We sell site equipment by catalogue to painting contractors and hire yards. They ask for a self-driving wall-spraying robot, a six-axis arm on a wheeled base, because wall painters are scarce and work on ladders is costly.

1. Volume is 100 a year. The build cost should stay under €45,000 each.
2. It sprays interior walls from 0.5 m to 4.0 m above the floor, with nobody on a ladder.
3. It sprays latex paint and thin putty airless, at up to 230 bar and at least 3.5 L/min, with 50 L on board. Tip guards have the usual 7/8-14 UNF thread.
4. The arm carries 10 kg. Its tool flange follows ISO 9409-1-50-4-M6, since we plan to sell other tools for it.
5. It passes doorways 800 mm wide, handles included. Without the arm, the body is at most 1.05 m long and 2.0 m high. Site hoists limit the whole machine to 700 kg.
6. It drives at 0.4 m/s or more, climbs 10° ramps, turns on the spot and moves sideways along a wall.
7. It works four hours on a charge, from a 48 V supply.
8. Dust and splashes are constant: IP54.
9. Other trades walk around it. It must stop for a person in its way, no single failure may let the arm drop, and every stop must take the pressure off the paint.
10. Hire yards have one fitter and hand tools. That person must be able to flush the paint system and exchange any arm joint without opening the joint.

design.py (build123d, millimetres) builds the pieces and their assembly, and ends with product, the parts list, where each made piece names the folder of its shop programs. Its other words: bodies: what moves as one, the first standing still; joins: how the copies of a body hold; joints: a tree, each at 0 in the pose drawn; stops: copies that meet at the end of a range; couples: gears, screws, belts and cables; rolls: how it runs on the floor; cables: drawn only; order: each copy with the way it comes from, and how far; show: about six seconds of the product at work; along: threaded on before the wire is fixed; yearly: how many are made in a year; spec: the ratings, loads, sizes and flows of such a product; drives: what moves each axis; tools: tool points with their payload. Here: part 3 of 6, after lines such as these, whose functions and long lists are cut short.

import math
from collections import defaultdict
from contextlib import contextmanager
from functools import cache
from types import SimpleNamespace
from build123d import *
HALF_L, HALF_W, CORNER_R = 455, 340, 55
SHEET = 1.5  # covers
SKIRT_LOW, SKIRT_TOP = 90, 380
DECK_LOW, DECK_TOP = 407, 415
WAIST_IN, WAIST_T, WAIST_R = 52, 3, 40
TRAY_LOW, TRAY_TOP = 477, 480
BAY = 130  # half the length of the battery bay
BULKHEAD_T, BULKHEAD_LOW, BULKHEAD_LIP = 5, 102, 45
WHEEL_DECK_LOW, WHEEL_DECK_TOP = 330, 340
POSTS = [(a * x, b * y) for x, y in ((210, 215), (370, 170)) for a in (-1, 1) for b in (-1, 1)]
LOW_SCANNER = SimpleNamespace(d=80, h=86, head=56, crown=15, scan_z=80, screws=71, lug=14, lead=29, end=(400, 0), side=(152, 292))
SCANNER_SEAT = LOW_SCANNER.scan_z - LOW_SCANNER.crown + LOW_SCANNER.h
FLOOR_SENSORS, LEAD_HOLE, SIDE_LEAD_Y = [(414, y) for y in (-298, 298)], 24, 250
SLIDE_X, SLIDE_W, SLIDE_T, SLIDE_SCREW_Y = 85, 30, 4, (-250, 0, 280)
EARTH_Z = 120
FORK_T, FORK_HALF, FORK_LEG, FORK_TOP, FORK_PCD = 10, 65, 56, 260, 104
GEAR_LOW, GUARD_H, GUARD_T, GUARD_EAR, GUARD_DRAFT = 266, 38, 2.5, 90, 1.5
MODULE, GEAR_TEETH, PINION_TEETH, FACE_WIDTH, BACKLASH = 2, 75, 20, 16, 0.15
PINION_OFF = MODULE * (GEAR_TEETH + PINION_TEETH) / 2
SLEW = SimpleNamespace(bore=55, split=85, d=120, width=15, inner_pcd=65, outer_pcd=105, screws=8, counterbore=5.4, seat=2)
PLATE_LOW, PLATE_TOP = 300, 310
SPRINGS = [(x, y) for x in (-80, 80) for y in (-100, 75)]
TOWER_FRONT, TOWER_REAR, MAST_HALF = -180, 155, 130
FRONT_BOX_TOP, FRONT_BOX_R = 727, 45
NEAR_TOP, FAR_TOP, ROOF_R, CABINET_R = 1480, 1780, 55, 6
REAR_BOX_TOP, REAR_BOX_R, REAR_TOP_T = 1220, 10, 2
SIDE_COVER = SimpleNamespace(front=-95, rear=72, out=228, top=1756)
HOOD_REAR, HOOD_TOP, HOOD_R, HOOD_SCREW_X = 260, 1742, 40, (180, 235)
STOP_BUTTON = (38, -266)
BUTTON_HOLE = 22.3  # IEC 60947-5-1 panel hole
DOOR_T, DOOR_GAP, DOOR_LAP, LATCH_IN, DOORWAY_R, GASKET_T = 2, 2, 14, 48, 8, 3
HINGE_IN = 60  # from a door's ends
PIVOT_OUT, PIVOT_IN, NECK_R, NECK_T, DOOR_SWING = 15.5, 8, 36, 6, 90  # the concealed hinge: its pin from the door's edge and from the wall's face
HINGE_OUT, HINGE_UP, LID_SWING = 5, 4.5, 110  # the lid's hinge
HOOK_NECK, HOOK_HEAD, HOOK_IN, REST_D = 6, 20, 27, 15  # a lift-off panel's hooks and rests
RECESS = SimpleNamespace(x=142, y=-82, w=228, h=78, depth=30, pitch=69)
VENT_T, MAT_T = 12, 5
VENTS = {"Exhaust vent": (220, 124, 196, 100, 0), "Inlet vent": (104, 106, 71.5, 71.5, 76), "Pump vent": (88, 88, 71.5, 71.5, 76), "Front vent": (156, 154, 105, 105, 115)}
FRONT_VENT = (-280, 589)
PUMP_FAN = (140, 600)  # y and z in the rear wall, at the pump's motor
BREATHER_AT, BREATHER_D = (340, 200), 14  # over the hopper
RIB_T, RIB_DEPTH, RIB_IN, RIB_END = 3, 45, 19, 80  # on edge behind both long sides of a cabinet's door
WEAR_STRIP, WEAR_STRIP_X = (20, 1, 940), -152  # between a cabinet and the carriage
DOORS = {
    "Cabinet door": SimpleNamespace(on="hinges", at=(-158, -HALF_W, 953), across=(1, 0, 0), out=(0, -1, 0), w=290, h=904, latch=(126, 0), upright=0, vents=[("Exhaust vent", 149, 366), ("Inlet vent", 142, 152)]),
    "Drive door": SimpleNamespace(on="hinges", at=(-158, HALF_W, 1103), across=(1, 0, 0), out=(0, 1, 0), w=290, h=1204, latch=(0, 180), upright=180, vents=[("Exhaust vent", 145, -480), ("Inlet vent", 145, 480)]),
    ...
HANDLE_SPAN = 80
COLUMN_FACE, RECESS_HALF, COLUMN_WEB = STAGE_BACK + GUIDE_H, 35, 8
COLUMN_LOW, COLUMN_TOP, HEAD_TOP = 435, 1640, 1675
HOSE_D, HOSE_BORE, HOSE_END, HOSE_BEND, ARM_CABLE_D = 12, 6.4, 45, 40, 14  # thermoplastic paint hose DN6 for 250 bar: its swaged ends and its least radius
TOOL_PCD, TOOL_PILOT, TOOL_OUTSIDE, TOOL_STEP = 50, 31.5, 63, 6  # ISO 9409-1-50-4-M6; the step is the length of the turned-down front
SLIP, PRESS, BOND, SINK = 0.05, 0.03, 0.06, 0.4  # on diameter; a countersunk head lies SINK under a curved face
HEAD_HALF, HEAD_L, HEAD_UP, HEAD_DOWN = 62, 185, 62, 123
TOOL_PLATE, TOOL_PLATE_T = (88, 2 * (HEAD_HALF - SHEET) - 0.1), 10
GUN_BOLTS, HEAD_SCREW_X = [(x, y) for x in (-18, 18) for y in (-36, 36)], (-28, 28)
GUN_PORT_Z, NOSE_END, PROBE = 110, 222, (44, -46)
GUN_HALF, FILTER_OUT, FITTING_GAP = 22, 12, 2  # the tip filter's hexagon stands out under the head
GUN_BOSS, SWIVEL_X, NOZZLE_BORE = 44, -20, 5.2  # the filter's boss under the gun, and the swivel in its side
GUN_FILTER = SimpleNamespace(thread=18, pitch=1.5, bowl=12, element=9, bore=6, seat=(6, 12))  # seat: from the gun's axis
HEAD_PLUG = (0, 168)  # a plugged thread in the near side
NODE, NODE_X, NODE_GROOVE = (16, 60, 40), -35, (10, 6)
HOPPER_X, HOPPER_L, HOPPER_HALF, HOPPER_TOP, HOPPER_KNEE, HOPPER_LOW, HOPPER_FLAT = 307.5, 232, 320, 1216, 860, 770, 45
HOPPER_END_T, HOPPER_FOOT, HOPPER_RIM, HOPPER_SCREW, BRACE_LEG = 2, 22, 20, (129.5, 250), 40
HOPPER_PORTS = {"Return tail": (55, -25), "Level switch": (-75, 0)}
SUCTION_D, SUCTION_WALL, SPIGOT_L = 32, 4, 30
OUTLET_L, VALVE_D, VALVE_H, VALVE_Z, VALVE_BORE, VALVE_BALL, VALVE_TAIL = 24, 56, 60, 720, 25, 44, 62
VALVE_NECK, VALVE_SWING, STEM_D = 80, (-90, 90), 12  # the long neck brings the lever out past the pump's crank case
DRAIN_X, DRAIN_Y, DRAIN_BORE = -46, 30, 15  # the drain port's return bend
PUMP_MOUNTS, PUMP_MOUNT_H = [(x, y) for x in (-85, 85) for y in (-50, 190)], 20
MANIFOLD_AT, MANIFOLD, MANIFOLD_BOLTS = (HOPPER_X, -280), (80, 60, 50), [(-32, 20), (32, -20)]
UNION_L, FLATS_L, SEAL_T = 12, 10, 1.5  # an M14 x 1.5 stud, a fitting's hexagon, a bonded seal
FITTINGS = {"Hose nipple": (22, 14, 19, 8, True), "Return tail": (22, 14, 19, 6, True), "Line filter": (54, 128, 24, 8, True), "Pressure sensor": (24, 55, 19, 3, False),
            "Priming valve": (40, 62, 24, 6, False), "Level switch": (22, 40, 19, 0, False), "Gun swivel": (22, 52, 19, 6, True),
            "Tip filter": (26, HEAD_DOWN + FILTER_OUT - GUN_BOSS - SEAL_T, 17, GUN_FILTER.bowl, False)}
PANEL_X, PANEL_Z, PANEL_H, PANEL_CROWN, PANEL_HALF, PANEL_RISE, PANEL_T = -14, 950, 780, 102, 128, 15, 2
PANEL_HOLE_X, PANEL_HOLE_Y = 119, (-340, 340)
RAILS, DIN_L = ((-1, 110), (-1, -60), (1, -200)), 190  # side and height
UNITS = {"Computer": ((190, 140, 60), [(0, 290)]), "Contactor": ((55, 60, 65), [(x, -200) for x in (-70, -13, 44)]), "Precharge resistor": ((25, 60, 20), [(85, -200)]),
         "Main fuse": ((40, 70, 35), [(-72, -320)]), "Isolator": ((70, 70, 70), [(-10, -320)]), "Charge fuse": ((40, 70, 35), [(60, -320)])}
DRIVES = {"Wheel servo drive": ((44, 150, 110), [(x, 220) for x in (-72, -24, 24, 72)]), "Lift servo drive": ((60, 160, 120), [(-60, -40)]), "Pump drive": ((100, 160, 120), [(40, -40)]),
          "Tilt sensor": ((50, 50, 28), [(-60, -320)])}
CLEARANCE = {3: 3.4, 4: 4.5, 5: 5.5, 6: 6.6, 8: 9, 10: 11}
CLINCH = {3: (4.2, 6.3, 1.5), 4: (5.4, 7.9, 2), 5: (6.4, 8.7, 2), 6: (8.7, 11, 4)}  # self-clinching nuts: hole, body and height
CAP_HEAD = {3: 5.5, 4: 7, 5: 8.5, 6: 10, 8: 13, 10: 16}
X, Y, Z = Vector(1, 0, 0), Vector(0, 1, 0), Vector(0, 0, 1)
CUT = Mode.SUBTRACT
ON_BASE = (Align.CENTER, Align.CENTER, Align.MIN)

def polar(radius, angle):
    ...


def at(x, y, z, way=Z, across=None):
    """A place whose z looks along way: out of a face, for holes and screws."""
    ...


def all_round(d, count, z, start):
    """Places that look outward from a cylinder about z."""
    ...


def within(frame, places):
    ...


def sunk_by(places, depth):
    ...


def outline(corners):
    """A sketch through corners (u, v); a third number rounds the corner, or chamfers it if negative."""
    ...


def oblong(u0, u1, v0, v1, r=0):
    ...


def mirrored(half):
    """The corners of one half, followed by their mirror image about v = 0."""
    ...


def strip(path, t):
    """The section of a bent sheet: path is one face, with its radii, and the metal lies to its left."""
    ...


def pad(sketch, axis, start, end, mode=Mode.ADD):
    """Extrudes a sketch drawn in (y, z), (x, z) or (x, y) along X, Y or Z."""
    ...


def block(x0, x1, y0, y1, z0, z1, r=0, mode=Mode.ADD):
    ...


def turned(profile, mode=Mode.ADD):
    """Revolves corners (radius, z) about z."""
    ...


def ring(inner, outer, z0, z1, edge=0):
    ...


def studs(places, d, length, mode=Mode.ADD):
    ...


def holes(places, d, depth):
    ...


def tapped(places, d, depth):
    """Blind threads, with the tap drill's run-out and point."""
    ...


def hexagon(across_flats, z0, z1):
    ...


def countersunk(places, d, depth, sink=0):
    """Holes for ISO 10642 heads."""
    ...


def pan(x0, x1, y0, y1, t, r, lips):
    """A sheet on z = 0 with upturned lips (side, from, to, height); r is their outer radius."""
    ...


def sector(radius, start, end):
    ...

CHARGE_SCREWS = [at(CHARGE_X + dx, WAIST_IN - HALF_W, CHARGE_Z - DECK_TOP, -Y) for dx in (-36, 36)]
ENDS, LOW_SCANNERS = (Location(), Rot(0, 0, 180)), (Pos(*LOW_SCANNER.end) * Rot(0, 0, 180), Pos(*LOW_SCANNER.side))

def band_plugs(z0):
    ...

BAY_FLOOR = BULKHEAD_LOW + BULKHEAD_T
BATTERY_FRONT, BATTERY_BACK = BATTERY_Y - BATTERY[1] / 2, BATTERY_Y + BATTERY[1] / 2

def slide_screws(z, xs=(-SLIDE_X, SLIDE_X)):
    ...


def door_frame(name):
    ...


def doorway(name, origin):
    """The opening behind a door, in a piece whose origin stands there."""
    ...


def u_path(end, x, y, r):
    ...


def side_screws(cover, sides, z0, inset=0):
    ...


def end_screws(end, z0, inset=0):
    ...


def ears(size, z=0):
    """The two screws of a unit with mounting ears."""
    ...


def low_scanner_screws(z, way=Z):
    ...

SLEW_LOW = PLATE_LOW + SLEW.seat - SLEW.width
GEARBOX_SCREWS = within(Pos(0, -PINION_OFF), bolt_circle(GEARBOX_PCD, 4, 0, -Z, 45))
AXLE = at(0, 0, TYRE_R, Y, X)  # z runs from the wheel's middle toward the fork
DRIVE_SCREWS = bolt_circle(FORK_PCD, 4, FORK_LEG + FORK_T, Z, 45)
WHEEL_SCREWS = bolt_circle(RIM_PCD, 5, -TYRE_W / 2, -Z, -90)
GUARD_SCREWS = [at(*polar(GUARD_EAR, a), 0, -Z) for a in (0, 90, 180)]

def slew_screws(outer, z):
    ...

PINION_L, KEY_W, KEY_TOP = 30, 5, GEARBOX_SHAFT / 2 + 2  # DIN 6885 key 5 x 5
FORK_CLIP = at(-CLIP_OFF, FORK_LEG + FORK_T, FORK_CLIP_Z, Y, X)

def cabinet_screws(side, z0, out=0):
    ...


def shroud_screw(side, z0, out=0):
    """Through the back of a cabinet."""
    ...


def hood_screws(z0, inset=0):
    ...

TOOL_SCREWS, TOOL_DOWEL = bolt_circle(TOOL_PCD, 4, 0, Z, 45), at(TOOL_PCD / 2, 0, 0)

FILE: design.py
# ---------------------------------------------------------------- spray head
def head_screws(half):
    return [at(x, s * half, TOOL_PLATE_T / 2, Y * s) for s in (-1, 1) for x in HEAD_SCREW_X]


def tool_plate_outline():
    return oblong(-TOOL_PLATE[0] / 2, TOOL_PLATE[0] / 2, -TOOL_PLATE[1] / 2, TOOL_PLATE[1] / 2, 3)


@cache
def make_tool_plate():
    t, half = TOOL_PLATE_T, NODE_GROOVE[0] / 2
    with BuildPart() as plate:
        pad(tool_plate_outline(), Z, 0, t)
        ring(0, TOOL_PILOT - SLIP, -4, 0)
        holes([at(0, 0, t)], 18, t + 4)
        countersunk(within(Pos(0, 0, t), TOOL_SCREWS), 6, t)
        holes([Pos(0, 0, t) * TOOL_DOWEL], 6.05, t)
        holes([at(x, y, t) for x, y in GUN_BOLTS], 5, t)
        tapped(head_screws(TOOL_PLATE[1] / 2), 4, 10)
        holes(within(Pos(NODE_X, 0), ears(NODE, t)), 4, t)
        block(NODE_X - half, 0, -half, half, t - NODE_GROOVE[1], t, half, CUT)  # the arm's cable
    return plate.part


# The head's side view, (up, forward): its top and its stepped underside
HEAD_TOP_LINE = [(46, 0), (HEAD_UP, 16, 3), (HEAD_UP, HEAD_L)]
HEAD_BELLY_LINE = [(-HEAD_DOWN, HEAD_L), (-HEAD_DOWN, 88, 3), (-94, 64, SHEET), (-94, 38, 3), (-50, 0)]
PROBE_SCREWS = [at(PROBE[0] + dx, PROBE[1], HEAD_L + 20) for dx in (-9, 9)]
HEAD_PLUG_SEAT = at(HEAD_PLUG[0], -HEAD_HALF, HEAD_PLUG[1], -Y)

@cache
def make_head_shell():
    with BuildPart() as shell:
        pad(strip([(HEAD_HALF, 0), (HEAD_HALF, HEAD_L, 3), (SHEET - HEAD_HALF, HEAD_L)], SHEET), X, -HEAD_DOWN, HEAD_UP)
        pad(outline(HEAD_TOP_LINE + HEAD_BELLY_LINE), Y, -HEAD_HALF, HEAD_HALF, Mode.INTERSECT)
        block(-23, 23, -23, 23, HEAD_L - 3, HEAD_L, 4, CUT)
        holes(head_screws(HEAD_HALF)[2:], CLEARANCE[4], SHEET)
        holes([at(SWIVEL_X, HEAD_HALF, GUN_PORT_Z, Y)], FITTINGS["Gun swivel"][0] + FITTING_GAP, SHEET)  # hose swivel
        holes(sunk_by(PROBE_SCREWS, 20), CLINCH[3][0], SHEET)
        holes([at(PROBE[0], PROBE[1] + 9.5, HEAD_L)], 5, SHEET)  # the probe's lead
    return shell.part


@cache
def make_head_side():
    with BuildPart() as side:
        pad(outline(HEAD_TOP_LINE + HEAD_BELLY_LINE), Y, -HEAD_HALF, SHEET - HEAD_HALF)
        holes(head_screws(HEAD_HALF)[:2], CLEARANCE[4], SHEET)
        holes([HEAD_PLUG_SEAT], CLINCH[4][0], SHEET)
    return side.part


@cache
def make_head_panel(belly):
    half, front = HEAD_HALF - SHEET, HEAD_L - SHEET
    with BuildPart() as panel:
        pad(strip(HEAD_BELLY_LINE if belly else HEAD_TOP_LINE, SHEET), Y, -half, half)
        pad(outline([(-half, -5), (half, -5), (half, front, SHEET), (-half, front)]), X, -HEAD_DOWN, HEAD_UP, Mode.INTERSECT)
        if belly:
            holes([at(-HEAD_DOWN, 0, GUN_PORT_Z, -X)], FITTINGS["Tip filter"][0] + FITTING_GAP, SHEET)
    return panel.part


GUN_PORTS = {"Tip filter": at(-GUN_BOSS, 0, GUN_PORT_Z, -X, Y), "Gun swivel": at(SWIVEL_X, GUN_HALF, GUN_PORT_Z, Y)}


@cache
def make_gun():
    """An automatic airless gun: its solenoid lifts the needle off the seat in the nose. The swivel feeds the filter's bowl, and only the inside of the element feeds the nozzle."""
    z, f, boss = TOOL_PLATE_T, GUN_FILTER, [GUN_PORTS["Tip filter"]]
    with BuildPart() as gun:
        block(-26, 26, -44, 44, z, z + 6, 5)
        ring(0, 50, z + 6, 85, 1)  # solenoid
        block(-GUN_HALF, GUN_HALF, -GUN_HALF, GUN_HALF, 85, HEAD_L + 15, 4)
        block(-GUN_BOSS, GUN_HALF, -GUN_HALF, GUN_HALF, GUN_PORT_Z - 17, GUN_PORT_Z + 17, 4)
        turned([(0, HEAD_L + 15), (15, HEAD_L + 15), (15, NOSE_END - 10), (11.1, NOSE_END - 10), (11.1, NOSE_END + 2, -0.6), (0, NOSE_END + 2)])  # 7/8-14 UNF
        holes([at(x, y, z + 6) for x, y in GUN_BOLTS], CLEARANCE[5], 6)
        holes([GUN_PORTS["Gun swivel"]], 14, UNION_L)
        holes([GUN_PORTS["Gun swivel"]], 6.5, GUN_HALF)
        for d, depth in ((f.thread, UNION_L), (f.bowl, GUN_BOSS - f.seat[1]), (f.element, GUN_BOSS - f.seat[0]), (f.bore, GUN_BOSS + f.bore / 2)):
            holes(boss, d, depth)
        holes([at(0, 0, NOSE_END + 2)], NOZZLE_BORE, NOSE_END + 2 - GUN_PORT_Z)
    return gun.part


@cache
def make_tip_filter():  # its element seats in the gun; the mesh over the element's windows is left out
    (d, length, flats, *_), f = FITTINGS["Tip filter"], GUN_FILTER
    shoulder, tip, inlet = length - FLATS_L, f.seat[0] - GUN_BOSS - SEAL_T, -SWIVEL_X - GUN_BOSS - SEAL_T
    floor, row = shoulder - 5, 16
    with BuildPart() as bowl:
        turned([(0, shoulder), (d / 2, shoulder, -1), (d / 2, 0), (f.thread / 2, 0), (f.thread / 2, -UNION_L, -0.8), (f.bowl / 2, -UNION_L), (f.bowl / 2, floor),
                (f.element / 2, floor), (f.element / 2, tip, -0.5), (f.bore / 2, tip), (f.bore / 2, floor), (0, floor)])
        hexagon(flats, shoulder, length)
        holes([at(f.element / 2, 0, inlet + k * row, X) for k in range(int((floor - inlet) // row))], NOZZLE_BORE, f.element)
    return bowl.part


@cache
def make_tip_guard():
    with BuildPart() as guard:
        turned([(11.1, 0), (15, 0, -1), (15, 16), (11, 20), (11, 32, -1), (1, 32), (1, 12), (11.1, 12)])
        for s in (-1, 1):
            wing = Pos(s * 8, 0, 24) * Rot(0, s * 28, 0)
            with BuildSketch(Plane(wing * Plane.YZ.location)) as loop:
                with Locations((0, 19)):
                    SlotOverall(40, 30, rotation=90)
                    SlotOverall(28, 18, rotation=90, mode=CUT)
            extrude(amount=2.5, both=True)
        studs([at(0, 8, 25, Y)], 8, 18)  # handle of the reversible tip
    return guard.part


@cache
def make_fitting(name):
    """A round body on an M14 x 1.5 stud, with a flat shoulder for its bonded seal and a hexagon at its outer end."""
    d, length, flats, bore, hose = FITTINGS[name]
    end = length + UNION_L * hose
    with BuildPart() as fitting:
        turned([(0, -UNION_L), (7, -UNION_L, -0.8), (7, 0), (d / 2, 0), (d / 2, length - FLATS_L, -1), (7, length - FLATS_L), (7, end, -0.8), (0, end)])
        hexagon(flats, length - FLATS_L, length)
        if bore:
            holes([at(0, 0, -UNION_L, -Z)], bore, end + UNION_L if hose else length / 2)
    return fitting.part


def fitting_end(name):
    """From the port's face to the tip of the hose union."""
    return SEAL_T + FITTINGS[name][1] + UNION_L


def valve_neck(stem, length, depth, swing):
    """The neck round a valve's stem; a recess in its end limits the lever's swing."""
    studs(sunk_by([stem], length), 2 * STEM_D, length)
    holes([stem], STEM_D + 0.1, depth + 0.05)
    extrude(stem * sector(10, swing[0] - 20, swing[1] + 20), 3, dir=Plane(stem).z_dir * -1, mode=CUT)


def valve_lever(length, depth):
    """A stem with its stop and its lever, about the neck's end."""
    ring(0, STEM_D, -depth, 7)
    pad(sector(8.5, -20, 20), Z, -2.9, 0)
    block(-9, length, -9, 9, 7, 10, 8)


PRIMING_TAIL, PRIMING_STEM, PRIMING_SWING = at(32, 0, 30, X), at(0, 26, 16, Y, X), (0, 90)


@cache
def make_priming_valve():  # a spring opens it without power; its solenoid's poppet, beside the hand cock, is left out
    body, bore = make_fitting("Priming valve"), FITTINGS["Priming valve"][3]
    with BuildPart() as valve:
        add(body)
        studs(sunk_by([PRIMING_TAIL], 20), 12, 20)
        valve_neck(PRIMING_STEM, 12, PRIMING_STEM.position.Y + 8, PRIMING_SWING)
        holes([at(0, 0, PRIMING_TAIL.position.Z + bore)], bore, PRIMING_TAIL.position.Z + bore)
        holes([PRIMING_TAIL], bore + 0.5, PRIMING_TAIL.position.X + bore)
    return valve.part


@cache
def make_priming_lever():  # upright it is shut; a quarter turn lets the pressure off
    axis = PRIMING_STEM.position.Y
    with BuildPart() as lever:
        valve_lever(60, axis + 8)
        holes([at(STEM_D / 2, 0, -axis, X)], FITTINGS["Priming valve"][3], STEM_D)
    return lever.part


@cache
def make_probe():
    with BuildPart() as probe:
        block(-14, 14, -12, 12, 0, 20, 3)
        ring(0, 5, 20, 115)
        holes([at(dx, 0, 20) for dx in (-9, 9)], CLEARANCE[3], 20)
    return probe.part


# ---------------------------------------------------------------- covers; their origin is the middle of the tray's top
FRONT_BOX_END = TOWER_FRONT - 2
FRONT_VENT_FRAME = at(FRONT_VENT[0], -HALF_W, FRONT_VENT[1] - TRAY_TOP, -Y, X)
FRONT_OUTLET_FRAME = at(FRONT_VENT[0], HALF_W, FRONT_VENT[1] - TRAY_TOP, Y, -X)
PUMP_FAN_FRAME = at(HALF_L, PUMP_FAN[0], PUMP_FAN[1] - TRAY_TOP, X, Y)


def vent_screws(name, z=0, way=Z):
    _, _, px, py, _ = VENTS[name]
    return [at(a * px / 2, b * py / 2, z, way) for a in (-1, 1) for b in (-1, 1)]


def vent_opening(name, frame, depth):
    _, _, px, py, air = VENTS[name]
    holes(within(frame, vent_screws(name)), 3.9, depth)
    if air:
        holes([frame], air, depth)
    else:
        extrude(frame * oblong(10 - px / 2, px / 2 - 10, -py / 2, py / 2, 5), depth, dir=Plane(frame).z_dir * -1, mode=CUT)


@cache
def make_front_wall():
    with BuildPart() as wall:
        pad(strip(u_path(FRONT_BOX_END, -HALF_L, -HALF_W, FRONT_BOX_R), SHEET), Z, 0, FRONT_BOX_TOP - FRONT_BOX_R - TRAY_TOP)
        holes([*side_screws(0, (-1, 1), TRAY_TOP), *end_screws(-1, TRAY_TOP)], CLEARANCE[5], SHEET)
        for frame in (FRONT_VENT_FRAME, FRONT_OUTLET_FRAME):
            vent_opening("Front vent", frame, SHEET)
    return wall.part


@cache
def make_front_back():  # closes the box toward the mast
    y, top, r = HALF_W - SHEET, FRONT_BOX_TOP - SHEET - TRAY_TOP, FRONT_BOX_R - SHEET
    with BuildPart() as back:
        pad(outline([(-y, 0), (y, 0), (y, top, r), (-y, top, r)]), X, FRONT_BOX_END - SHEET, FRONT_BOX_END)
    return back.part


@cache
def make_front_lid():
    r, x, y = FRONT_BOX_R, FRONT_BOX_R - HALF_L, HALF_W - FRONT_BOX_R
    with BuildPart() as lid:
        pad(strip([(HALF_W, 0), (HALF_W, r, r), (-HALF_W, r, r), (-HALF_W, 0)], SHEET), X, x, FRONT_BOX_END)
        pad(strip([(x + 10, r), (-HALF_L, r, r), (-HALF_L, 0)], SHEET), Y, -y, y)
    return lid.part


@cache
def make_ball_corner():
    with BuildPart() as corner:
        Sphere(FRONT_BOX_R)
        Sphere(FRONT_BOX_R - SHEET, mode=CUT)
        Box(50, 50, 50, align=Align.MIN, mode=Mode.INTERSECT)
    return corner.part


def cabinet_top(side):
    return (NEAR_TOP if side < 0 else FAR_TOP) - TRAY_TOP


def panel_fixings(side, x):
    return [at(PANEL_X + x * PANEL_HOLE_X, side * (MAST_HALF + SHEET), PANEL_Z + z - TRAY_TOP, Y * side) for z in PANEL_HOLE_Y]


@cache
def make_cabinet_shell(side):
    top, out, inner, r = cabinet_top(side), side * HALF_W, side * MAST_HALF, CABINET_R
    path = [(TOWER_FRONT, inner), (TOWER_FRONT, out, r), (TOWER_REAR, out, r), (TOWER_REAR, inner)]
    with BuildPart() as shell:
        pad(strip(path[::-side], SHEET), Z, 0, top)
        pad(outline([(inner, 0), (out + side, 0), (out + side, top - ROOF_R), (out, top - ROOF_R), (out, top, ROOF_R), (inner, top)]), X, TOWER_FRONT, TOWER_REAR, Mode.INTERSECT)
        block(TOWER_FRONT, TOWER_REAR, *sorted((out, out - side * (r + 1))), top - ROOF_R, top, mode=CUT)  # the bends end under the roof
        doorway("Cabinet door" if side < 0 else "Drive door", (0, 0, TRAY_TOP))
        holes(side_screws(1, (side,), TRAY_TOP), CLEARANCE[5], SHEET)
    return shell.part


@cache
def make_cabinet_back(side):
    top, out, inner = cabinet_top(side), side * HALF_W, side * MAST_HALF
    path = [(inner, 0), (inner, top, 3), (out, top, ROOF_R), (out, top - ROOF_R)]
    with BuildPart() as back:
        pad(strip(path[::-side], SHEET), X, TOWER_FRONT + SHEET, TOWER_REAR - SHEET)
        holes([*panel_fixings(side, 1), *cabinet_screws(side, TRAY_TOP, SHEET), shroud_screw(side, TRAY_TOP, SHEET)], CLEARANCE[5], SHEET)
        holes(panel_fixings(side, -1), 5, SHEET)  # press-in studs
        if side < 0:
            holes([at(*STOP_BUTTON, top)], BUTTON_HOLE, SHEET)
    return back.part


@cache
def make_wear_strip():
    width, t, length = WEAR_STRIP
    with BuildPart() as wear:
        block(-width / 2, width / 2, -length / 2, length / 2, 0, t, 3)
    return wear.part


@cache
def make_side_cover():
    """Lies on its face: x along the robot, y up, z toward the mast."""
    c, r = SIDE_COVER, 3
    height, depth = c.top - NEAR_TOP, c.out - MAST_HALF - 1
    with BuildPart() as cover:
        pan(-c.rear, -c.front, 0, height, SHEET, r, [("-x", 0, height - r, depth), ("+x", 0, height - r, depth), ("+y", r - c.rear, -c.front - r, depth)])
    return cover.part


@cache
def make_rear_wall():
    with BuildPart() as wall:
        pad(strip(u_path(TOWER_REAR + 0.5, HALF_L, HALF_W, REAR_BOX_R), SHEET), Z, 0, REAR_BOX_TOP - REAR_TOP_T - TRAY_TOP)
        holes([*side_screws(2, (-1, 1), TRAY_TOP), *end_screws(1, TRAY_TOP)], CLEARANCE[5], SHEET)
        doorway("Pump door", (0, 0, TRAY_TOP))
        vent_opening("Front vent", PUMP_FAN_FRAME, SHEET)
    return wall.part


@cache
def make_rear_top():
    with BuildPart() as top:
        pad(outline(mirrored([(TOWER_REAR + 0.5, HALF_W), (HALF_L, HALF_W, REAR_BOX_R)])), Z, 0, REAR_TOP_T)
        doorway("Hopper lid", (0, 0, REAR_BOX_TOP - REAR_TOP_T))
        block(TOWER_REAR - 10, 186, -70, 70, 0, REAR_TOP_T, 5, CUT)  # lift cables
        holes([at(*BREATHER_AT, REAR_TOP_T)], BREATHER_D + 0.3, REAR_TOP_T)
    return top.part


@cache
def make_breather():  # lets air into the hopper as the pump empties it
    r = BREATHER_D / 2
    with BuildPart() as breather:
        turned([(r - 3, -UNION_L), (r, -UNION_L, -1), (r, 0), (r + 3, 0), (r + 3, 2), (r, 2), (r, 12), (r + 4, 12), (r + 4, 5), (r + 6, 5), (r + 6, 14, 1.5), (0, 14), (0, 12), (r - 3, 12)])
        holes(all_round(BREATHER_D, 4, 8.5, 45), 4, 5)
    return breather.part


@cache
def make_hood_roof():
    top = HOOD_TOP - REAR_BOX_TOP
    with BuildPart() as roof:
        pad(strip([(HOOD_REAR, 0.5), (HOOD_REAR, top, HOOD_R), (COLUMN_FACE, top, 3), (COLUMN_FACE, HEAD_TOP + 5 - REAR_BOX_TOP)], SHEET), Y, SHEET - MAST_HALF, MAST_HALF - SHEET)
    return roof.part


@cache
def make_hood_side():
    top, step = HOOD_TOP - REAR_BOX_TOP, COLUMN_TOP + 1 - REAR_BOX_TOP
    with BuildPart() as side:
        pad(outline([(TOWER_REAR + 1, 0.5), (HOOD_REAR, 0.5), (HOOD_REAR, top, HOOD_R), (COLUMN_FACE, top), (COLUMN_FACE, step), (TOWER_REAR + 1, step)]), Y, MAST_HALF - SHEET, MAST_HALF)
        holes(hood_screws(REAR_BOX_TOP)[2:], CLEARANCE[5], SHEET)
    return side.part


# ---------------------------------------------------------------- doors; x runs from the hinged edge, z out of the wall
DOOR_FACE = DOOR_GAP + DOOR_T
LATCH_SCREWS = [at(0, y, 0, -Z) for y in (-30, -90)]


def latch_frame(door):
    return Pos(door.w - LATCH_IN, door.latch[0], DOOR_FACE) * Rot(0, 0, door.latch[1])


def vent_frames(door):
    return [(vent, Pos(x, y, DOOR_FACE) * Rot(0, 0, door.upright)) for vent, x, y in door.vents]


def handle_screws(door, z, way):
    return [at(door.w / 2 + dx, 0, z, way) for dx in (-HANDLE_SPAN / 2, HANDLE_SPAN / 2)]


@cache
def make_door(name):
    door = DOORS[name]
    with BuildPart() as leaf:
        block(0, door.w, -door.h / 2, door.h / 2, DOOR_GAP, DOOR_FACE, 3)
        if door.latch:
            holes([latch_frame(door)], 19.5, DOOR_T)
            holes(within(latch_frame(door), [place * Rot(180, 0, 0) for place in LATCH_SCREWS]), CLEARANCE[4], DOOR_T)
        else:
            holes(handle_screws(door, DOOR_FACE, Z), CLEARANCE[4], DOOR_T)
        for vent, frame in vent_frames(door):
            vent_opening(vent, frame, DOOR_T)
        if name == "Cabinet door":
            block(RECESS.x - RECESS.w / 2 + SHEET, RECESS.x + RECESS.w / 2 - SHEET, RECESS.y - RECESS.h / 2 + SHEET, RECESS.y + RECESS.h / 2 - SHEET, 0, DOOR_FACE, 2, CUT)
    return leaf.part


@cache
def make_door_rib(name):  # carries the latch's and the hinges' pull along the gasket
    half, cam = DOORS[name].h / 2 - RIB_END, DOORS[name].latch[0]
    with BuildPart() as rib:
        pad(outline([(-half, 0), (-half, -12, 5), (120 - half, -RIB_DEPTH, 20), (half - 120, -RIB_DEPTH, 20), (half, -12, 5), (half, 0)]), X, 0, RIB_T)
        pad(oblong(cam - 48, cam + 48, -11, 11, 4), X, 0, RIB_T, CUT)  # the cam swings through
    return rib.part


@cache
def make_door_gasket(name):  # a latch squeezes it by a third; the lid only lies on it
    door = DOORS[name]
    low = DOOR_GAP - GASKET_T if door.latch else 0
    with BuildPart() as gasket:
        block(3, door.w - 3, 3 - door.h / 2, door.h / 2 - 3, low, DOOR_GAP, 6)
        block(12, door.w - 12, 12 - door.h / 2, door.h / 2 - 12, low, DOOR_GAP, 3, CUT)
    return gasket.part


BUTTONS = [at(k * RECESS.pitch, 0, SHEET) for k in (-1, 0, 1)]


@cache
def make_button_recess():
    x, y, r = RECESS.w / 2, RECESS.h / 2, 3
    with BuildPart() as recess:
        pan(-x, x, -y, y, SHEET, r, [*((side, r - x, x - r, RECESS.depth) for side in ("-y", "+y")), *((side, r - y, y - r, RECESS.depth) for side in ("-x", "+x"))])
        holes(BUTTONS, BUTTON_HOLE, SHEET)
    return recess.part


HINGE_BASE, HINGE_TAIL = 1.5, 4.5


@cache
def make_wall_lug():
    """About its pin, which lies along y."""
    with BuildPart() as lug:
        block(-10, 3, -18, 18, -HINGE_UP, HINGE_BASE - HINGE_UP)
        for y0, y1 in ((-18, -8.2), (8.2, 18)):
            pad(outline([(-3, -HINGE_UP), (3, -HINGE_UP), (3, 3, 2.9), (-3, 3, 2.9)]), Y, y0, y1)
        holes([at(0, 18, 0, Y)], 3, 36)
    return lug.part


@cache
def make_door_lug():
    face = DOOR_FACE - HINGE_UP
    stop = 180 + math.degrees(math.asin((HINGE_UP - HINGE_BASE) / HINGE_TAIL)) - LID_SWING  # the tail meets the wall lug when the lid is open
    with BuildPart() as lug:
        studs([at(0, -8, 0, Y)], 5.6, 16)
        pad(outline([(0, face), (HINGE_OUT + 10, face), (HINGE_OUT + 10, face + 2), (0, face + 2)]), Y, -8, 8)
        pad(outline([(0, 0), polar(2.7, stop - 60), polar(HINGE_TAIL, stop)]), Y, -8, 8)
        holes([at(0, 8, 0, Y)], 3.1, 16)
    return lug.part


@cache
def make_hinge_base():
    """About its pin, which lies along y. The open door's arm lies on its plate."""
    wall, r = PIVOT_IN - SHEET, NECK_T / 2
    with BuildPart() as base:
        block(5, 27, -18, 18, r, wall)
        for y0, y1 in ((-18, -10.2), (10.2, 18)):
            pad(outline([(-r, -r, r - 0.1), (r, -r), (14, r), (14, wall), (0, wall), (-r, r)]), Y, y0, y1)
        holes([at(0, 18, 0, Y)], 3, 36)
    return base.part


@cache
def make_hinge_arm():  # a swan neck that reaches round the doorway's edge
    r, leaf = NECK_T / 2, PIVOT_IN + DOOR_GAP
    with BuildPart() as arm:
        studs([at(0, -10, 0, Y)], 2 * NECK_R + NECK_T, 20)
        holes([at(0, 10, 0, Y)], 2 * NECK_R - NECK_T, 20)
        block(-r, 2 * NECK_R, -10, 10, -2 * NECK_R, leaf, mode=Mode.INTERSECT)
        pad(outline([(-r, -NECK_R), (r, -NECK_R), (r, r, r - 0.1), (-r, r, r - 0.1)]), Y, -10, 10)
        block(NECK_R - 2, NECK_R + 20, -10, 10, leaf - 3, leaf)
        holes([at(0, 10, 0, Y)], 3.1, 20)
    return arm.part


@cache
def make_panel_hook():  # its head catches behind the wall
    neck, head, face = HOOK_NECK / 2, HOOK_HEAD / 2, DOOR_GAP + SHEET
    with BuildPart() as hook:
        turned([(0, 0), (neck, 0), (neck, face), (head - 3, face), (head, face + 1.2), (head, face + 2.5), (0, face + 2.5)])
    return hook.part


@cache
def make_panel_rest():  # stands on the sill
    with BuildPart() as rest:
        turned([(0, 0), (REST_D / 2, 0), (REST_D / 2, 7, -2), (0, 7)])
    return rest.part


CAM_FACE, CAM_T = DOOR_FACE + SHEET, 3


@cache
def make_latch_body():
    with BuildPart() as body:
        block(-14, 14, -105, 15, 0, 7, 6)
        ring(0, 19, 0.5 - CAM_FACE, 0)
        holes([at(0, 0, 7)], 11.1, 20)
        pad(sector(8.6, -20, 110), Z, 2, 5, CUT)  # the handle's quarter turn
        holes(LATCH_SCREWS, 4, 6)
    return body.part


@cache
def make_latch_handle():
    with BuildPart() as handle:
        block(-10, 10, -98, 10, 7.1, 12, 5)
        ring(0, 15, 12, 14, 0.5)  # lock cylinder
        ring(0, 11, -CAM_FACE, 7.1)
        pad(sector(8, -20, 20), Z, 2.1, 4.9)
        block(-4, 4, -4, 4, 0.2 - CAM_FACE - CAM_T, -CAM_FACE, 1)
        holes([at(0, 0, 0.2 - CAM_FACE - CAM_T, -Z)], 5, 9)
    return handle.part


@cache
def make_latch_cam():
    with BuildPart() as cam:
        block(-10, 44, -9, 9, -CAM_FACE - CAM_T, -CAM_FACE, 6)
        for s in (-1, 1):  # ramps that draw the door in
            pad(outline([(s * 3, -CAM_FACE), (s * 9, -CAM_FACE), (s * 9, -CAM_FACE - 2)]), X, 20, 44, CUT)
        block(-4.03, 4.03, -4.03, 4.03, -20, 0, 1, CUT)
    return cam.part


@cache
def make_lid_handle():
    x = HANDLE_SPAN / 2
    with BuildPart() as handle:
        pad(strip([(x + 5, 0), (x + 5, 24, 16), (-x - 5, 24, 16), (-x - 5, 0)], 7), Y, -6, 6)
        studs([at(dx, 0, 0) for dx in (-x, x)], 9, 9)
        holes([at(dx, 0, 0, -Z) for dx in (-x, x)], 4, 7)
    return handle.part


@cache
def make_vent(name):
    w, h, *_ = VENTS[name]
    count = round((h - 10) / 10)
    pitch = (h - 10) / count
    with BuildPart() as vent:
        block(-w / 2, w / 2, -h / 2, h / 2, 0, VENT_T, 3)
        block(3 - w / 2, w / 2 - 3, 5 - h / 2, h / 2 - 5, 0, VENT_T, mode=CUT)
        for y in (5 - h / 2 + k * pitch for k in range(count)):  # blades shed water outward
            pad(outline([(y + 2, VENT_T), (y + 5, VENT_T), (y + pitch + 2, MAT_T), (y + pitch - 0.5, MAT_T)]), X, 2 - w / 2, w / 2 - 2)
        studs(vent_screws(name), 8, VENT_T - 1.5)
        holes(vent_screws(name, 0, -Z), 2.8, VENT_T - 3)
    return vent.part


@cache
def make_filter_mat(name):  # open-cell foam behind a vent's blades
    w, h, px, py, _ = VENTS[name]
    x, y, u, v = w / 2 - 3, h / 2 - 5, px / 2 - 4.5, py / 2 - 4.5
    with BuildPart() as mat:
        pad(outline(mirrored([(-x, v), (-u, v), (-u, y), (u, y), (u, v), (x, v)])), Z, 0, MAT_T)
    return mat.part


FAN_T = 25


@cache
def make_fan(size, vent):
    with BuildPart() as fan:
        block(-size / 2, size / 2, -size / 2, size / 2, -FAN_T, 0, 5)
        holes([Location()], size - 4, FAN_T)
        ring(0, size * 0.4, -FAN_T, -3, 1)
        block(1 - size / 2, size / 2 - 1, -2, 2, -FAN_T, 3 - FAN_T)
        block(-2, 2, 1 - size / 2, size / 2 - 1, -FAN_T, 3 - FAN_T)
        holes(vent_screws(vent), 4.3, FAN_T)
    return fan.part


@cache
def make_button(kind):
    heads = {"push": [(14.5, 0), (14.5, 9, -1.5), (11, 9), (11, 11, 1), (0, 11)], "key": [(14.5, 0), (14.5, 9, -1.5), (9, 9), (9, 18, -1), (0, 18)],
             "stop": [(15, 0), (15, 7), (18, 9), (20, 28, 3), (0, 29)]}
    with BuildPart() as button:
        turned([(0, -42), (10, -42), (10, -16), (11, -16), (11, 0), *heads[kind]])
    return button.part


# ---------------------------------------------------------------- paint supply
@cache
def make_hopper_trough():
    top, knee = HOPPER_TOP - HOPPER_LOW, HOPPER_KNEE - HOPPER_LOW
    with BuildPart() as trough:
        pad(strip([(-HOPPER_HALF, top), (-HOPPER_HALF, knee, 5), (-HOPPER_FLAT, 0, 5), (HOPPER_FLAT, 0, 5), (HOPPER_HALF, knee, 5), (HOPPER_HALF, top)], SHEET), X, -HOPPER_L / 2, HOPPER_L / 2)
        holes([at(0, 0, SHEET)], 40.2, SHEET)
        holes([at(x, y, SHEET) for x, y in HOPPER_PORTS.values()], 14.3, SHEET)
    return trough.part


@cache
def make_hopper_end():
    """Its rim is turned in between the trough's walls, and keeps the top edge straight under the gasket."""
    x, half, arch, t = HOPPER_L / 2, HOPPER_HALF + 5, HOPPER_LOW - 30 - TRAY_TOP, HOPPER_END_T
    under = HOPPER_TOP - TRAY_TOP - t
    with BuildPart() as end:
        pad(strip([(x, under - t), (x, 0, 2 * t), (x + HOPPER_FOOT, 0)], t), Y, -half, half)
        pad(strip([(x - HOPPER_RIM, under), (x, under, t), (x, under - HOPPER_RIM)], t), Y, SHEET - HOPPER_HALF, HOPPER_HALF - SHEET)
        pad(outline([(-215, -1), (215, -1), (215, arch, 40), (-215, arch, 40)]), X, x - 1, x + HOPPER_FOOT, CUT)
        holes([at(HOPPER_SCREW[0], s * HOPPER_SCREW[1], HOPPER_END_T) for s in (-1, 1)], CLEARANCE[6], HOPPER_END_T)
    return end.part


@cache
def make_hopper_brace():
    """A portal between the two ends, which keeps their legs from swaying."""
    x, knee = HOPPER_L / 2, HOPPER_KNEE - TRAY_TOP
    with BuildPart() as brace:
        pad(oblong(-x, x, 10, knee + 50), Y, HOPPER_HALF, HOPPER_HALF + SHEET)
        pad(oblong(BRACE_LEG - x, x - BRACE_LEG, -30, knee, 25), Y, HOPPER_HALF, HOPPER_HALF + SHEET, CUT)
    return brace.part


@cache
def make_hopper_gasket():
    x, y = HOPPER_L / 2, HOPPER_HALF
    with BuildPart() as gasket:
        block(-x - 5, x + 5, -y - 6, y + 6, -GASKET_T, 0, 4)
        block(11 - x, x - 11, 7 - y, y - 7, -GASKET_T, 0, 3, CUT)
    return gasket.part


@cache
def make_suction_hose():  # a moulded return bend, stretched over two spigots that both point at the pump door
    low = TRAY_TOP + PUMP_MOUNT_H + PUMP_AXIS
    with BuildPart() as hose:
        with BuildLine(Plane.YZ):
            Line((SPIGOT_L - VALVE_TAIL, VALVE_Z), (PUMP_INLET, VALVE_Z))
            TangentArc((PUMP_INLET, VALVE_Z), (PUMP_INLET, low), tangent=(-1, 0))
            Line((PUMP_INLET, low), (PUMP_INLET + SPIGOT_L, low))
        with BuildSketch(Plane(at(0, SPIGOT_L - VALVE_TAIL, VALVE_Z, -Y))):
            Circle(SUCTION_D / 2 + SUCTION_WALL)
            Circle(SUCTION_D / 2 - 0.25, mode=CUT)
        sweep()
    return hose.part


@cache
def make_hose_clamp():
    r = SUCTION_D / 2 + SUCTION_WALL - 0.3
    with BuildPart() as clamp:
        ring(2 * r, 2 * r + 1.4, -6, 6)
        block(r + 0.3, r + 9, -9, 9, -6, 6, 2)
        studs([at(r + 5, 0, 0, -Y)], 7, 15)
    return clamp.part


@cache
def make_hopper_outlet():
    with BuildPart() as outlet:
        turned([(12.5, -OUTLET_L, -0.5), (16, -OUTLET_L, -1), (16, -8), (24, -8, -0.5), (24, 0), (20, 0), (20, SHEET), (17, SHEET), (17, -3), (12.5, -3)])  # for a 32 mm socket-weld end
    return outlet.part


VALVE_STEM, DRAIN_TAIL = at(VALVE_NECK, 0, 0, X, -Z), at(DRAIN_X, 0, 0, -Y)


@cache
def make_hopper_valve():  # the hopper is above, the pump's spigot toward the door, the drain behind
    r, h, cup, seat = VALVE_D / 2, VALVE_H / 2, SUCTION_D / 2 + 0.1, HOPPER_LOW - OUTLET_L - VALVE_Z
    with BuildPart() as valve:
        turned([(0, -h), (r, -h, -6), (r, h, -3), (20, h), (20, seat + 14), (cup, seat + 14, -0.5), (cup, seat), (0, seat)])
        studs([at(0, 0, 0, -Y)], SUCTION_D, VALVE_TAIL)
        studs([at(x, 0, 0, Y) for x in (0, DRAIN_X)], DRAIN_BORE + 4, DRAIN_Y)
        with BuildSketch(Plane(at(0, DRAIN_Y, 0, Y))):
            Circle(DRAIN_BORE / 2 + 2)
            Circle(DRAIN_BORE / 2, mode=CUT)
        revolve(axis=Axis((DRAIN_X / 2, DRAIN_Y, 0), Z), revolution_arc=180)
        valve_neck(VALVE_STEM, VALVE_NECK, VALVE_NECK, VALVE_SWING)
        holes([at(0, 0, h)], VALVE_BORE, h)
        holes([at(0, -VALVE_TAIL, 0, -Y)], VALVE_BORE, VALVE_TAIL)
        holes([at(x, DRAIN_Y, 0, Y) for x in (0, DRAIN_X)], DRAIN_BORE, DRAIN_Y)
        Sphere(VALVE_BALL / 2 + 0.05, mode=CUT)
    return valve.part


@cache
def make_hopper_lever():  # with its L-bored ball. Down: to the pump; toward the door: to the drain; away from it: shut
    r = VALVE_BALL / 2
    with BuildPart() as lever:
        valve_lever(110, VALVE_NECK)
        with Locations((0, 0, -VALVE_NECK)):
            Sphere(r)
            Sphere(VALVE_BORE / 2 + 0.5, mode=CUT)
        holes([at(-r, 0, -VALVE_NECK, -X), at(0, -r, -VALVE_NECK, -Y)], VALVE_BORE, r)
    return lever.part


@cache
def make_strainer():
    with BuildPart() as strainer:
        turned([(13, -3), (16.9, -3), (16.9, 70, -3), (0, 70), (0, 69), (15.9, 69, -2.5), (15.9, 0), (13, 0)])
        holes([place for z in (12, 30, 48) for place in all_round(34, 6, z, 0)], 11, 3)
    return strainer.part


PUMP_AXIS, PUMP_END, PUMP_INLET, OUTLET_X, CHAMBER_Y = 80, -50, -110, 45, -28
PUMP_OUTLET = at(OUTLET_X, PUMP_END, PUMP_AXIS, -Y)


@cache
def make_pump():
    with BuildPart() as pump:
        block(-100, 100, -70, 210, 0, 6, 10)
        pad(oblong(-65, 65, 5, 170, 20), Y, 45, 135)  # gear and crank case
        studs([at(0, 135, 95, Y)], 128, 175)  # motor
        studs([at(0, PUMP_END, PUMP_AXIS, Y)], 60, 100)  # fluid cylinder
        with BuildSketch(Plane(at(0, PUMP_END, PUMP_AXIS, -Y, Z))):  # inlet valve, which unscrews toward the pump door
            RegularPolygon(41 / 2, 6, major_radius=False)
        extrude(amount=PUMP_END - PUMP_INLET - SPIGOT_L - 2)
        studs([at(0, PUMP_INLET, PUMP_AXIS, Y)], SUCTION_D, PUMP_END - PUMP_INLET)
        block(0, OUTLET_X + 15, PUMP_END, CHAMBER_Y + 15, PUMP_AXIS - 15, PUMP_AXIS + 15, 3)  # outlet valve
        studs([PUMP_OUTLET], 14, UNION_L)
        holes([at(0, PUMP_INLET, PUMP_AXIS, -Y)], VALVE_BORE, -PUMP_INLET)
        holes([at(OUTLET_X + 5, CHAMBER_Y, PUMP_AXIS, X)], 10, OUTLET_X + 5)
        holes([PUMP_OUTLET * Pos(0, 0, UNION_L)], 8, UNION_L + CHAMBER_Y - PUMP_END)
        holes([at(x, y, 6) for x, y in PUMP_MOUNTS], CLEARANCE[6], 6)
    return pump.part


GALLERY_Z, GALLERY_D = 25, 8.5
MANIFOLD_PORTS = {"Hose nipple": at(0, MANIFOLD[1] / 2, GALLERY_Z, Y), "Pressure sensor": at(-MANIFOLD[0] / 2, 0, GALLERY_Z, -X),
                  "Priming valve": at(MANIFOLD[0] / 2, 0, GALLERY_Z, X, Z), "Line filter": at(0, 0, MANIFOLD[2])}
HOSE_OFFSET = Vector(-OUTLET_X, 0, GALLERY_Z - PUMP_MOUNT_H - PUMP_AXIS)
HOSE_DROP = HOSE_OFFSET.length
HOSE_RUN = PUMP_END - MANIFOLD_AT[1] - MANIFOLD[1] / 2 - fitting_end("Hose nipple") + UNION_L
HOSE_ENDS = [at(0, 0, 0, -Z), at(HOSE_DROP, 0, HOSE_RUN)]


@cache
def make_pressure_hose():  # an S of R47 from the pump down to the manifold, which lets the pump shake
    middle, r = (HOSE_DROP / 2, HOSE_RUN / 2), (HOSE_DROP ** 2 + (HOSE_RUN - 2 * HOSE_END) ** 2) / (4 * HOSE_DROP)
    with BuildPart() as hose:
        with BuildLine(Plane.XZ):
            RadiusArc((0, HOSE_END), middle, r)
            RadiusArc(middle, (HOSE_DROP, HOSE_RUN - HOSE_END), -r)
        with BuildSketch(Plane.XY.offset(HOSE_END)):
            Circle(HOSE_D / 2)
            Circle(HOSE_BORE / 2, mode=CUT)
        sweep()
        for d, length in ((19, 18), (16, HOSE_END)):  # swivel nuts and ferrules
            studs([end * Rot(180, 0, 0) for end in HOSE_ENDS], d, length)
        holes(HOSE_ENDS, 14, UNION_L)
        holes(HOSE_ENDS, HOSE_BORE, HOSE_END)
    return hose.part


def manifold_outline():
    return oblong(-MANIFOLD[0] / 2, MANIFOLD[0] / 2, -MANIFOLD[1] / 2, MANIFOLD[1] / 2, 2)

@cache
def make_manifold():
    with BuildPart() as manifold:
        pad(manifold_outline(), Z, 0, MANIFOLD[2])
        tapped(MANIFOLD_PORTS.values(), 14, 13)
        holes([MANIFOLD_PORTS["Priming valve"]], GALLERY_D, MANIFOLD[0])
        holes([MANIFOLD_PORTS["Hose nipple"]], 6.5, MANIFOLD[1] / 2)
        holes([MANIFOLD_PORTS["Line filter"]], 6.5, MANIFOLD[2] - GALLERY_Z)
        holes([at(x, y, MANIFOLD[2]) for x, y in MANIFOLD_BOLTS], CLEARANCE[6], MANIFOLD[2])
    return manifold.part


# ---------------------------------------------------------------- electrics
DIN_SCREWS = [at(x, 0, 0) for x in (-70, 70)]


def backplate_threads(side):
    units = [Pos(x, y) * ear for size, places in (UNITS if side < 0 else DRIVES).values() for x, y in places for ear in ears(size)]
    return units + [Pos(0, y) * place for its_side, y in RAILS if its_side == side for place in DIN_SCREWS]


@cache
def make_backplate(side):
    c, low, t = PANEL_CROWN, -PANEL_RISE, PANEL_T
    path = [(PANEL_HALF, low + t), (c, low + t, t), (c, 0, 2 * t), (-c, 0, 2 * t), (-c, low + t, t), (-PANEL_HALF, low + t)]
    with BuildPart() as plate:
        pad(strip(path, t), Y, -PANEL_H / 2, PANEL_H / 2)
        holes([at(s * PANEL_HOLE_X, y, low + t) for s in (-1, 1) for y in PANEL_HOLE_Y], CLEARANCE[5], t)
        holes(backplate_threads(side), CLINCH[4][0], t)
    return plate.part


@cache
def make_unit(size):
    """A boxed unit with two mounting ears, cooling ribs and a plug strip."""
    w, h, depth = size
    with BuildPart() as unit:
        block(-w / 2, w / 2, -h / 2 - 15, h / 2 + 15, 0, 2, 3)
        block(-w / 2, w / 2, -h / 2, h / 2, 0, depth - 8, 3)
        block(4 - w / 2, w / 2 - 4, 4 - h / 2, 18 - h / 2, 0, depth)
        with Locations((0, 10, depth - 8)):
            with GridLocations(12, 1, max(int(w // 12) - 1, 1), 1):
                Box(3, h - 30, 6, align=ON_BASE)
        holes(ears(size, 2), CLEARANCE[4], 2)
    return unit.part


@cache
def make_din_rail():
    with BuildPart() as rail:
        pad(outline([(-13.5, 0), (13.5, 0), (13.5, 6.5), (17.5, 6.5), (17.5, 7.5), (12.5, 7.5), (12.5, 1), (-12.5, 1), (-12.5, 7.5), (-17.5, 7.5), (-17.5, 6.5), (-13.5, 6.5)]), X, -DIN_L / 2, DIN_L / 2)  # EN 60715, 35 x 7.5
        holes(within(Pos(0, 0, 1), DIN_SCREWS), CLEARANCE[4], 1)
    return rail.part


@cache
def make_din_module(width):
    half = [(17.5, 7.5), (17.5, 6.5), (15.5, 6.5), (15.5, 3), (45, 3), (45, 60), (32, 60), (32, 92)]
    with BuildPart() as module:
        pad(outline([*half, *((-y, z) for y, z in reversed(half))]), X, -width / 2, width / 2)
    return module.part


# ---------------------------------------------------------------- standard parts
@cache
def make_screw(standard, d, length):
    r = d / 2
    heads = {"ISO4762": lambda: [(r, 0), (CAP_HEAD[d] / 2, 0), (CAP_HEAD[d] / 2, d, -d / 12), (0, d)], "ISO7380": lambda: [(r, 0), (0.95 * d, 0), (0.95 * d, 0.1 * d), (0.75 * d, 0.35 * d), (0.38 * d, 0.55 * d), (0, 0.55 * d)],
             "ISO10642": lambda: [(r, -0.62 * d), (1.12 * d, 0), (0, 0)], "ISO4026": lambda: [(r, 0), (0, 0)], "TAPPING": lambda: [(r, 0), (0.95 * d, 0), (0.95 * d, 0.8 * d, -0.3 * d), (0, 0.8 * d)]}
    head = heads[standard]()
    with BuildPart() as screw:
        turned([(0, -length), (r, -length, -d / 10), *head])
        with BuildSketch(Plane.XY.offset(head[-1][1])):
            RegularPolygon(d * (0.4 if standard == "ISO4762" else 0.28), 6, major_radius=False)
        extrude(amount=-0.4 * d, mode=CUT)
    return screw.part


@cache
def make_ring(inner, outer, height):
    """Washers, shims, dowels, round nuts and the rings of bearings."""
    with BuildPart() as part:
        ring(inner, outer, 0, height, min(0.3, height / 8))
    return part.part


def make_bearing_ring(bore, d, width, outer):
    split = bore + 0.32 * (d - bore)
    return make_ring(split + 0.2, d, width) if outer else make_ring(bore, split, width)


@cache
def make_nut(d, across_flats, height, insert=0):
    with BuildPart() as nut:
        with BuildSketch():
            RegularPolygon(across_flats / 2, 6, major_radius=False)
            Circle(d / 2, mode=CUT)
        extrude(amount=height)
        if insert:
            ring(d, across_flats - 1, height, height + insert, 1)
    return nut.part


@cache
def make_clinch_nut(d):
    hole, body, height = CLINCH[d]
    with BuildPart() as nut:
        turned([(d / 2, -0.9), (hole / 2, -0.9), (hole / 2, 0), (body / 2, 0), (body / 2, height), (d / 2, height)])
    return nut.part


@cache
def make_grommet(bore, hole, length):
    """A rubber bush or plug with a collar, squeezed into its hole."""
    r, collar = hole / 2 + 0.1, hole / 2 + 1.5
    with BuildPart() as grommet:
        turned([(bore / 2, -length), (r, -length, -0.3), (r, 0), (collar, 0), (collar, 1), (bore / 2, 1)])
    return grommet.part


@cache
def make_o_ring(bore, cord):
    with BuildPart() as o_ring:
        Torus((bore + cord) / 2, cord / 2)
    return o_ring.part


# ---------------------------------------------------------------- putting it together
PLACES, BODIES, FASTENERS = defaultdict(list), defaultdict(list, frame=[]), {}
JOINS, JOINTS, STOPS, COUPLES, MOTORS, STEPS = [], [], [], [], [], [[]]
TEAL, ARM_GREY, PALE = "#2fae95 paint", "#aeb8bb paint", "#e6e6e6 plastic"
# Every screw is set with medium thread locker, those of the arm with sealant under their heads and on the spigots that they hold
SCREW_KINDS = {"Cap screw": ("ISO4762", "blackened steel"), "Button screw": ("ISO7380", "zinc steel"), "Cover screw": ("ISO7380", TEAL), "Flat screw": ("ISO10642", "blackened steel"),
               "Shelf screw": ("ISO10642", TEAL), "Arm screw": ("ISO10642", ARM_GREY), "Foot screw": ("ISO4762", "stainless steel"), "Set screw": ("ISO4026", "blackened steel"), "Tapping screw": ("TAPPING", "stainless steel")}


def xyz(vector):
    return [round(v, 4) for v in vector]


def normal(place):
    return Plane(place).z_dir


def copy_of(piece, place, body):
    PLACES[piece].append(place)
    BODIES[body].append(name := f"{piece}-{len(PLACES[piece])}")
    return name


def step(names, way, travel, **more):
    STEPS[-1].append({"put": names, **({"from": xyz(way), "travel": travel} if STEPS[-1] and "path" not in more else {}), **more})


def put(piece, place, body="frame", way=Z, travel=2000, **joins):
    """Fits one copy; joins name what it is welded, glued or pressed to."""
    name = copy_of(piece, place, body)
    step([name], way, travel)
    JOINS.extend([name, other, kind] for kind, others in joins.items() for other in ([others] if isinstance(others, str) else others))
    return name


def put_unit(parts, way, travel=2000):
    """Fits the parts (piece, place, body) of one bought unit."""
    names = [copy_of(*part) for part in parts]
    step(names, way, travel)
    return names


def put_each(piece, places, body="frame", travel=60):
    """Fits copies, each along its own z."""
    ways = defaultdict(list)
    for place in places:
        ways[tuple(xyz(normal(place)))].append(copy_of(piece, place, body))
    for way, names in ways.items():
        step(names, way, travel)
    return [name for names in ways.values() for name in names]


def screws(kind, d, length, places, body="frame"):
    piece = f"{kind} {'' if kind == 'Tapping screw' else 'M'}{d}x{length}"
    FASTENERS[piece] = {"bought": f"{SCREW_KINDS[kind][0]} {piece.split()[-1]}", "finish": SCREW_KINDS[kind][1]}
    return put_each(piece, places, body, length + (15 if kind == "Set screw" else 2))


def clinch(sheet, d, places, t, body="frame"):
    """Presses nuts into the back of a sheet's holes."""
    JOINS.extend([nut, sheet, "press"] for nut in put_each(f"Clinch nut M{d}", [place * at(0, 0, -t, -Z) for place in places], body, 10))


@contextmanager
def group(name, way, travel=2000, **more):
    """What is built aside and then fitted as one."""
    STEPS.append([])
    yield
    steps = STEPS.pop()
    STEPS[-1].append({"group": name, "steps": steps})
    step([f"@{name}"], way, travel, **more)


def hinge(name, on, moves, place, **more):
    JOINTS.append({"name": name, "type": "hinge", "on": on, "moves": moves, "at": xyz(place.position), "axis": xyz(normal(place)), **more})


def lifted(places, height):
    return [place * Pos(0, 0, height) for place in places]


def pivot(name, y=0):
    hidden = DOORS[name].on == "hinges"
    return door_frame(name) * (Pos(-PIVOT_OUT, y, -PIVOT_IN) if hidden else Pos(-HINGE_OUT, y, HINGE_UP))


def hinge_places(name):
    h = DOORS[name].h
    return [pivot(name, s * (h / 2 - min(HINGE_IN, h / 5))) for s in (-1, 1)]


WALLS, WALL_LUGS = {}, {}


def weld_lugs(name, wall):
    out = Vector(DOORS[name].out)
    piece, way = ("Hinge base", out * -1) if DOORS[name].on == "hinges" else ("Wall lug", out)
    WALLS[name] = wall
    WALL_LUGS[name] = [put(piece, place, way=way, travel=60, weld=wall) for place in hinge_places(name)]


EARTH_SCREW = at(-BAY - BULKHEAD_T, 0, EARTH_Z, -X)


def build_chassis():
    deck = put("Deck", Pos(0, 0, DECK_LOW))
    bulkheads = [put("Bulkhead", end * Pos(BAY, 0, BULKHEAD_LOW), way=-Z, weld=deck) for end in ENDS]
    for end, bulkhead in zip(ENDS, bulkheads):
        band = put("Band", end * Pos(0, 0, WHEEL_DECK_TOP), way=-Z, weld=deck)
        wheel_deck = put("Wheel deck", end * Pos(0, 0, WHEEL_DECK_LOW), way=-Z, weld=[band, bulkhead])
        for place in LOW_SCANNERS:
            put("Scanner bracket", end * place * Pos(0, 0, SCANNER_SEAT), way=-Z, weld=wheel_deck)
    floor = put("Battery floor", Pos(0, 0, BULKHEAD_LOW), way=-Z, weld=bulkheads)
    put("Battery stop", Pos(0, BATTERY_BACK, BAY_FLOOR), way=Y, weld=floor)
    WALLS["Battery hatch"] = put("Hatch frame", Pos(0, 0, SKIRT_LOW), way=-Y, weld=[deck, floor])
    put("Bay panel", ENDS[1] * Pos(0, 0, SKIRT_LOW), way=Y, weld=[deck, floor])
    clinch(put("Socket waist", Pos(0, 0, DECK_TOP), weld=deck), 4, within(Pos(0, 0, DECK_TOP), CHARGE_SCREWS), WAIST_T)
    put("Waist", ENDS[1] * Pos(0, 0, DECK_TOP), weld=deck)
    for x, y in POSTS:
        put("Post", Pos(x, y, DECK_TOP), weld=deck)
    for x in (-SLIDE_X, SLIDE_X):
        put("Battery slide", Pos(x, 0, BAY_FLOOR), way=-Y)
    screws("Flat screw", 4, 10, slide_screws(BAY_FLOOR + SLIDE_T - SINK))
    put_each("Washer M6", [EARTH_SCREW])
    screws("Button screw", 6, 10, lifted([EARTH_SCREW], 1.6))
    for k, end in enumerate(ENDS, 1):
        JOINS.extend([plug, f"Band-{k}", "press"] for plug in put_each("Blanking plug", within(end, band_plugs(0))))


def fit_low_sensors():
    seats = [end * place * Pos(0, 0, SCANNER_SEAT) for end in ENDS for place in LOW_SCANNERS]
    for seat in seats:
        put("Safety scanner", seat, way=-Z)
    screws("Cap screw", 4, 20, [seat * place for seat in seats for place in low_scanner_screws(-LOW_SCANNER.lug, -Z)])
    for corner in (end * Pos(x, y) for end in ENDS for x, y in FLOOR_SENSORS):
        put("Floor sensor", corner * Pos(0, 0, WHEEL_DECK_TOP), way=-Z)
        put_each("Switch nut", [corner * at(0, 0, WHEEL_DECK_LOW, -Z)])


WHEELS, CORNERS = [], ("front left", "front right", "rear left", "rear right")


def build_wheel_module(name, x, y, turn):
    fork, wheel, pinion_body = f"{name} fork", f"{name} wheel", f"{name} pinion"
    upright, frame = Pos(x, y), Pos(x, y) * Rot(0, 0, turn)
    toward = turn - 90  # from the steering axis to the pinion
    mesh = toward + 180 + (toward * GEAR_TEETH / 360 + 0.5) * 360 / PINION_TEETH
    motor = frame * Pos(0, -PINION_OFF, PLATE_TOP)
    shaft, axle = Pos(motor.position) * Rot(0, 0, mesh), upright * AXLE
    springs = [frame * at(u, v, WHEEL_DECK_LOW, -Z) for u, v in SPRINGS]
    put_each("Wheel spring", springs)
    with group(f"{name} module", -Z):
        put("Module plate", frame * Pos(0, 0, PLATE_LOW))
        gearmotor = put_unit([("Steering motor", motor, "frame"), ("Steering shaft", shaft, pinion_body)], Z)
        screws("Cap screw", 5, 16, within(frame * Pos(0, 0, PLATE_LOW), GEARBOX_SCREWS))
        seat = shaft * Pos(0, 0, GEAR_LOW + 1 - PLATE_TOP)
        pinion = put("Pinion", seat, pinion_body, -Z)
        screws("Set screw", 4, 6, [seat * at(KEY_TOP + 6, 0, 23, X)], pinion_body)
        put_unit([("Slew outer ring", frame * Pos(0, 0, SLEW_LOW), "frame"), ("Slew inner ring", upright * Pos(0, 0, SLEW_LOW), fork)], -Z)
        screws("Cap screw", 5, 16, within(frame, slew_screws(True, SLEW_LOW + SLEW.counterbore)))
        gear = put("Steering gear", upright * Pos(0, 0, GEAR_LOW), fork, -Z)
        put("Gear guard", frame * Pos(0, 0, PLATE_LOW - GUARD_H), way=-Z)
        screws("Button screw", 4, 10, within(frame * Pos(0, 0, PLATE_LOW - GUARD_T), GUARD_SCREWS))
        put("Fork", upright, fork, -Z)
        put("Cable cover", upright * Pos(0, 0, FORK_TOP - FORK_T - SHEET), fork, -Z)
        screws("Cap screw", 5, 50, within(upright, slew_screws(False, FORK_TOP - FORK_T - SHEET)), fork)
        put_each("Wheel cable clip", [upright * FORK_CLIP], fork)
        screws("Button screw", 5, 10, lifted([upright * FORK_CLIP], 2), fork)
        drive = put_unit([("Wheel drive", axle, fork), ("Wheel hub", axle, wheel)], -Y)
        screws("Cap screw", 8, 20, within(axle, DRIVE_SCREWS), fork)
        with group(f"{name} wheel", -Y):
            tyre = put("Tyre", axle, wheel, Y, glue=put("Rim", axle, wheel))
        screws("Flat screw", 8, 25, within(axle, WHEEL_SCREWS), wheel)
    put_each("Nylon nut M10", lifted(springs, WHEEL_DECK_LOW - PLATE_LOW))
    hinge(f"{name} steering", "frame", fork, upright * Pos(0, 0, SLEW_LOW), range=[-135, 135])
    hinge(f"{name} pinion", "frame", pinion_body, shaft)
    hinge(f"{name} wheel", fork, wheel, axle)
    COUPLES.append({"follows": f"{name} pinion", "drive": f"{name} steering", "ratio": -GEAR_TEETH / PINION_TEETH, "between": [pinion, gear]})
    MOTORS.append({"joint": f"{name} steering", "by": gearmotor, "rated": 80, "peak": 180, "speed": 60})  # 0.64 N m x 150 x 0.85
    MOTORS.append({"joint": f"{name} wheel", "by": drive, "rated": 54, "peak": 150, "speed": 250, "brake": True})  # 1.27 N m x 50 x 0.85; 0.5 m/s
    WHEELS.append([f"{name} wheel", tyre])
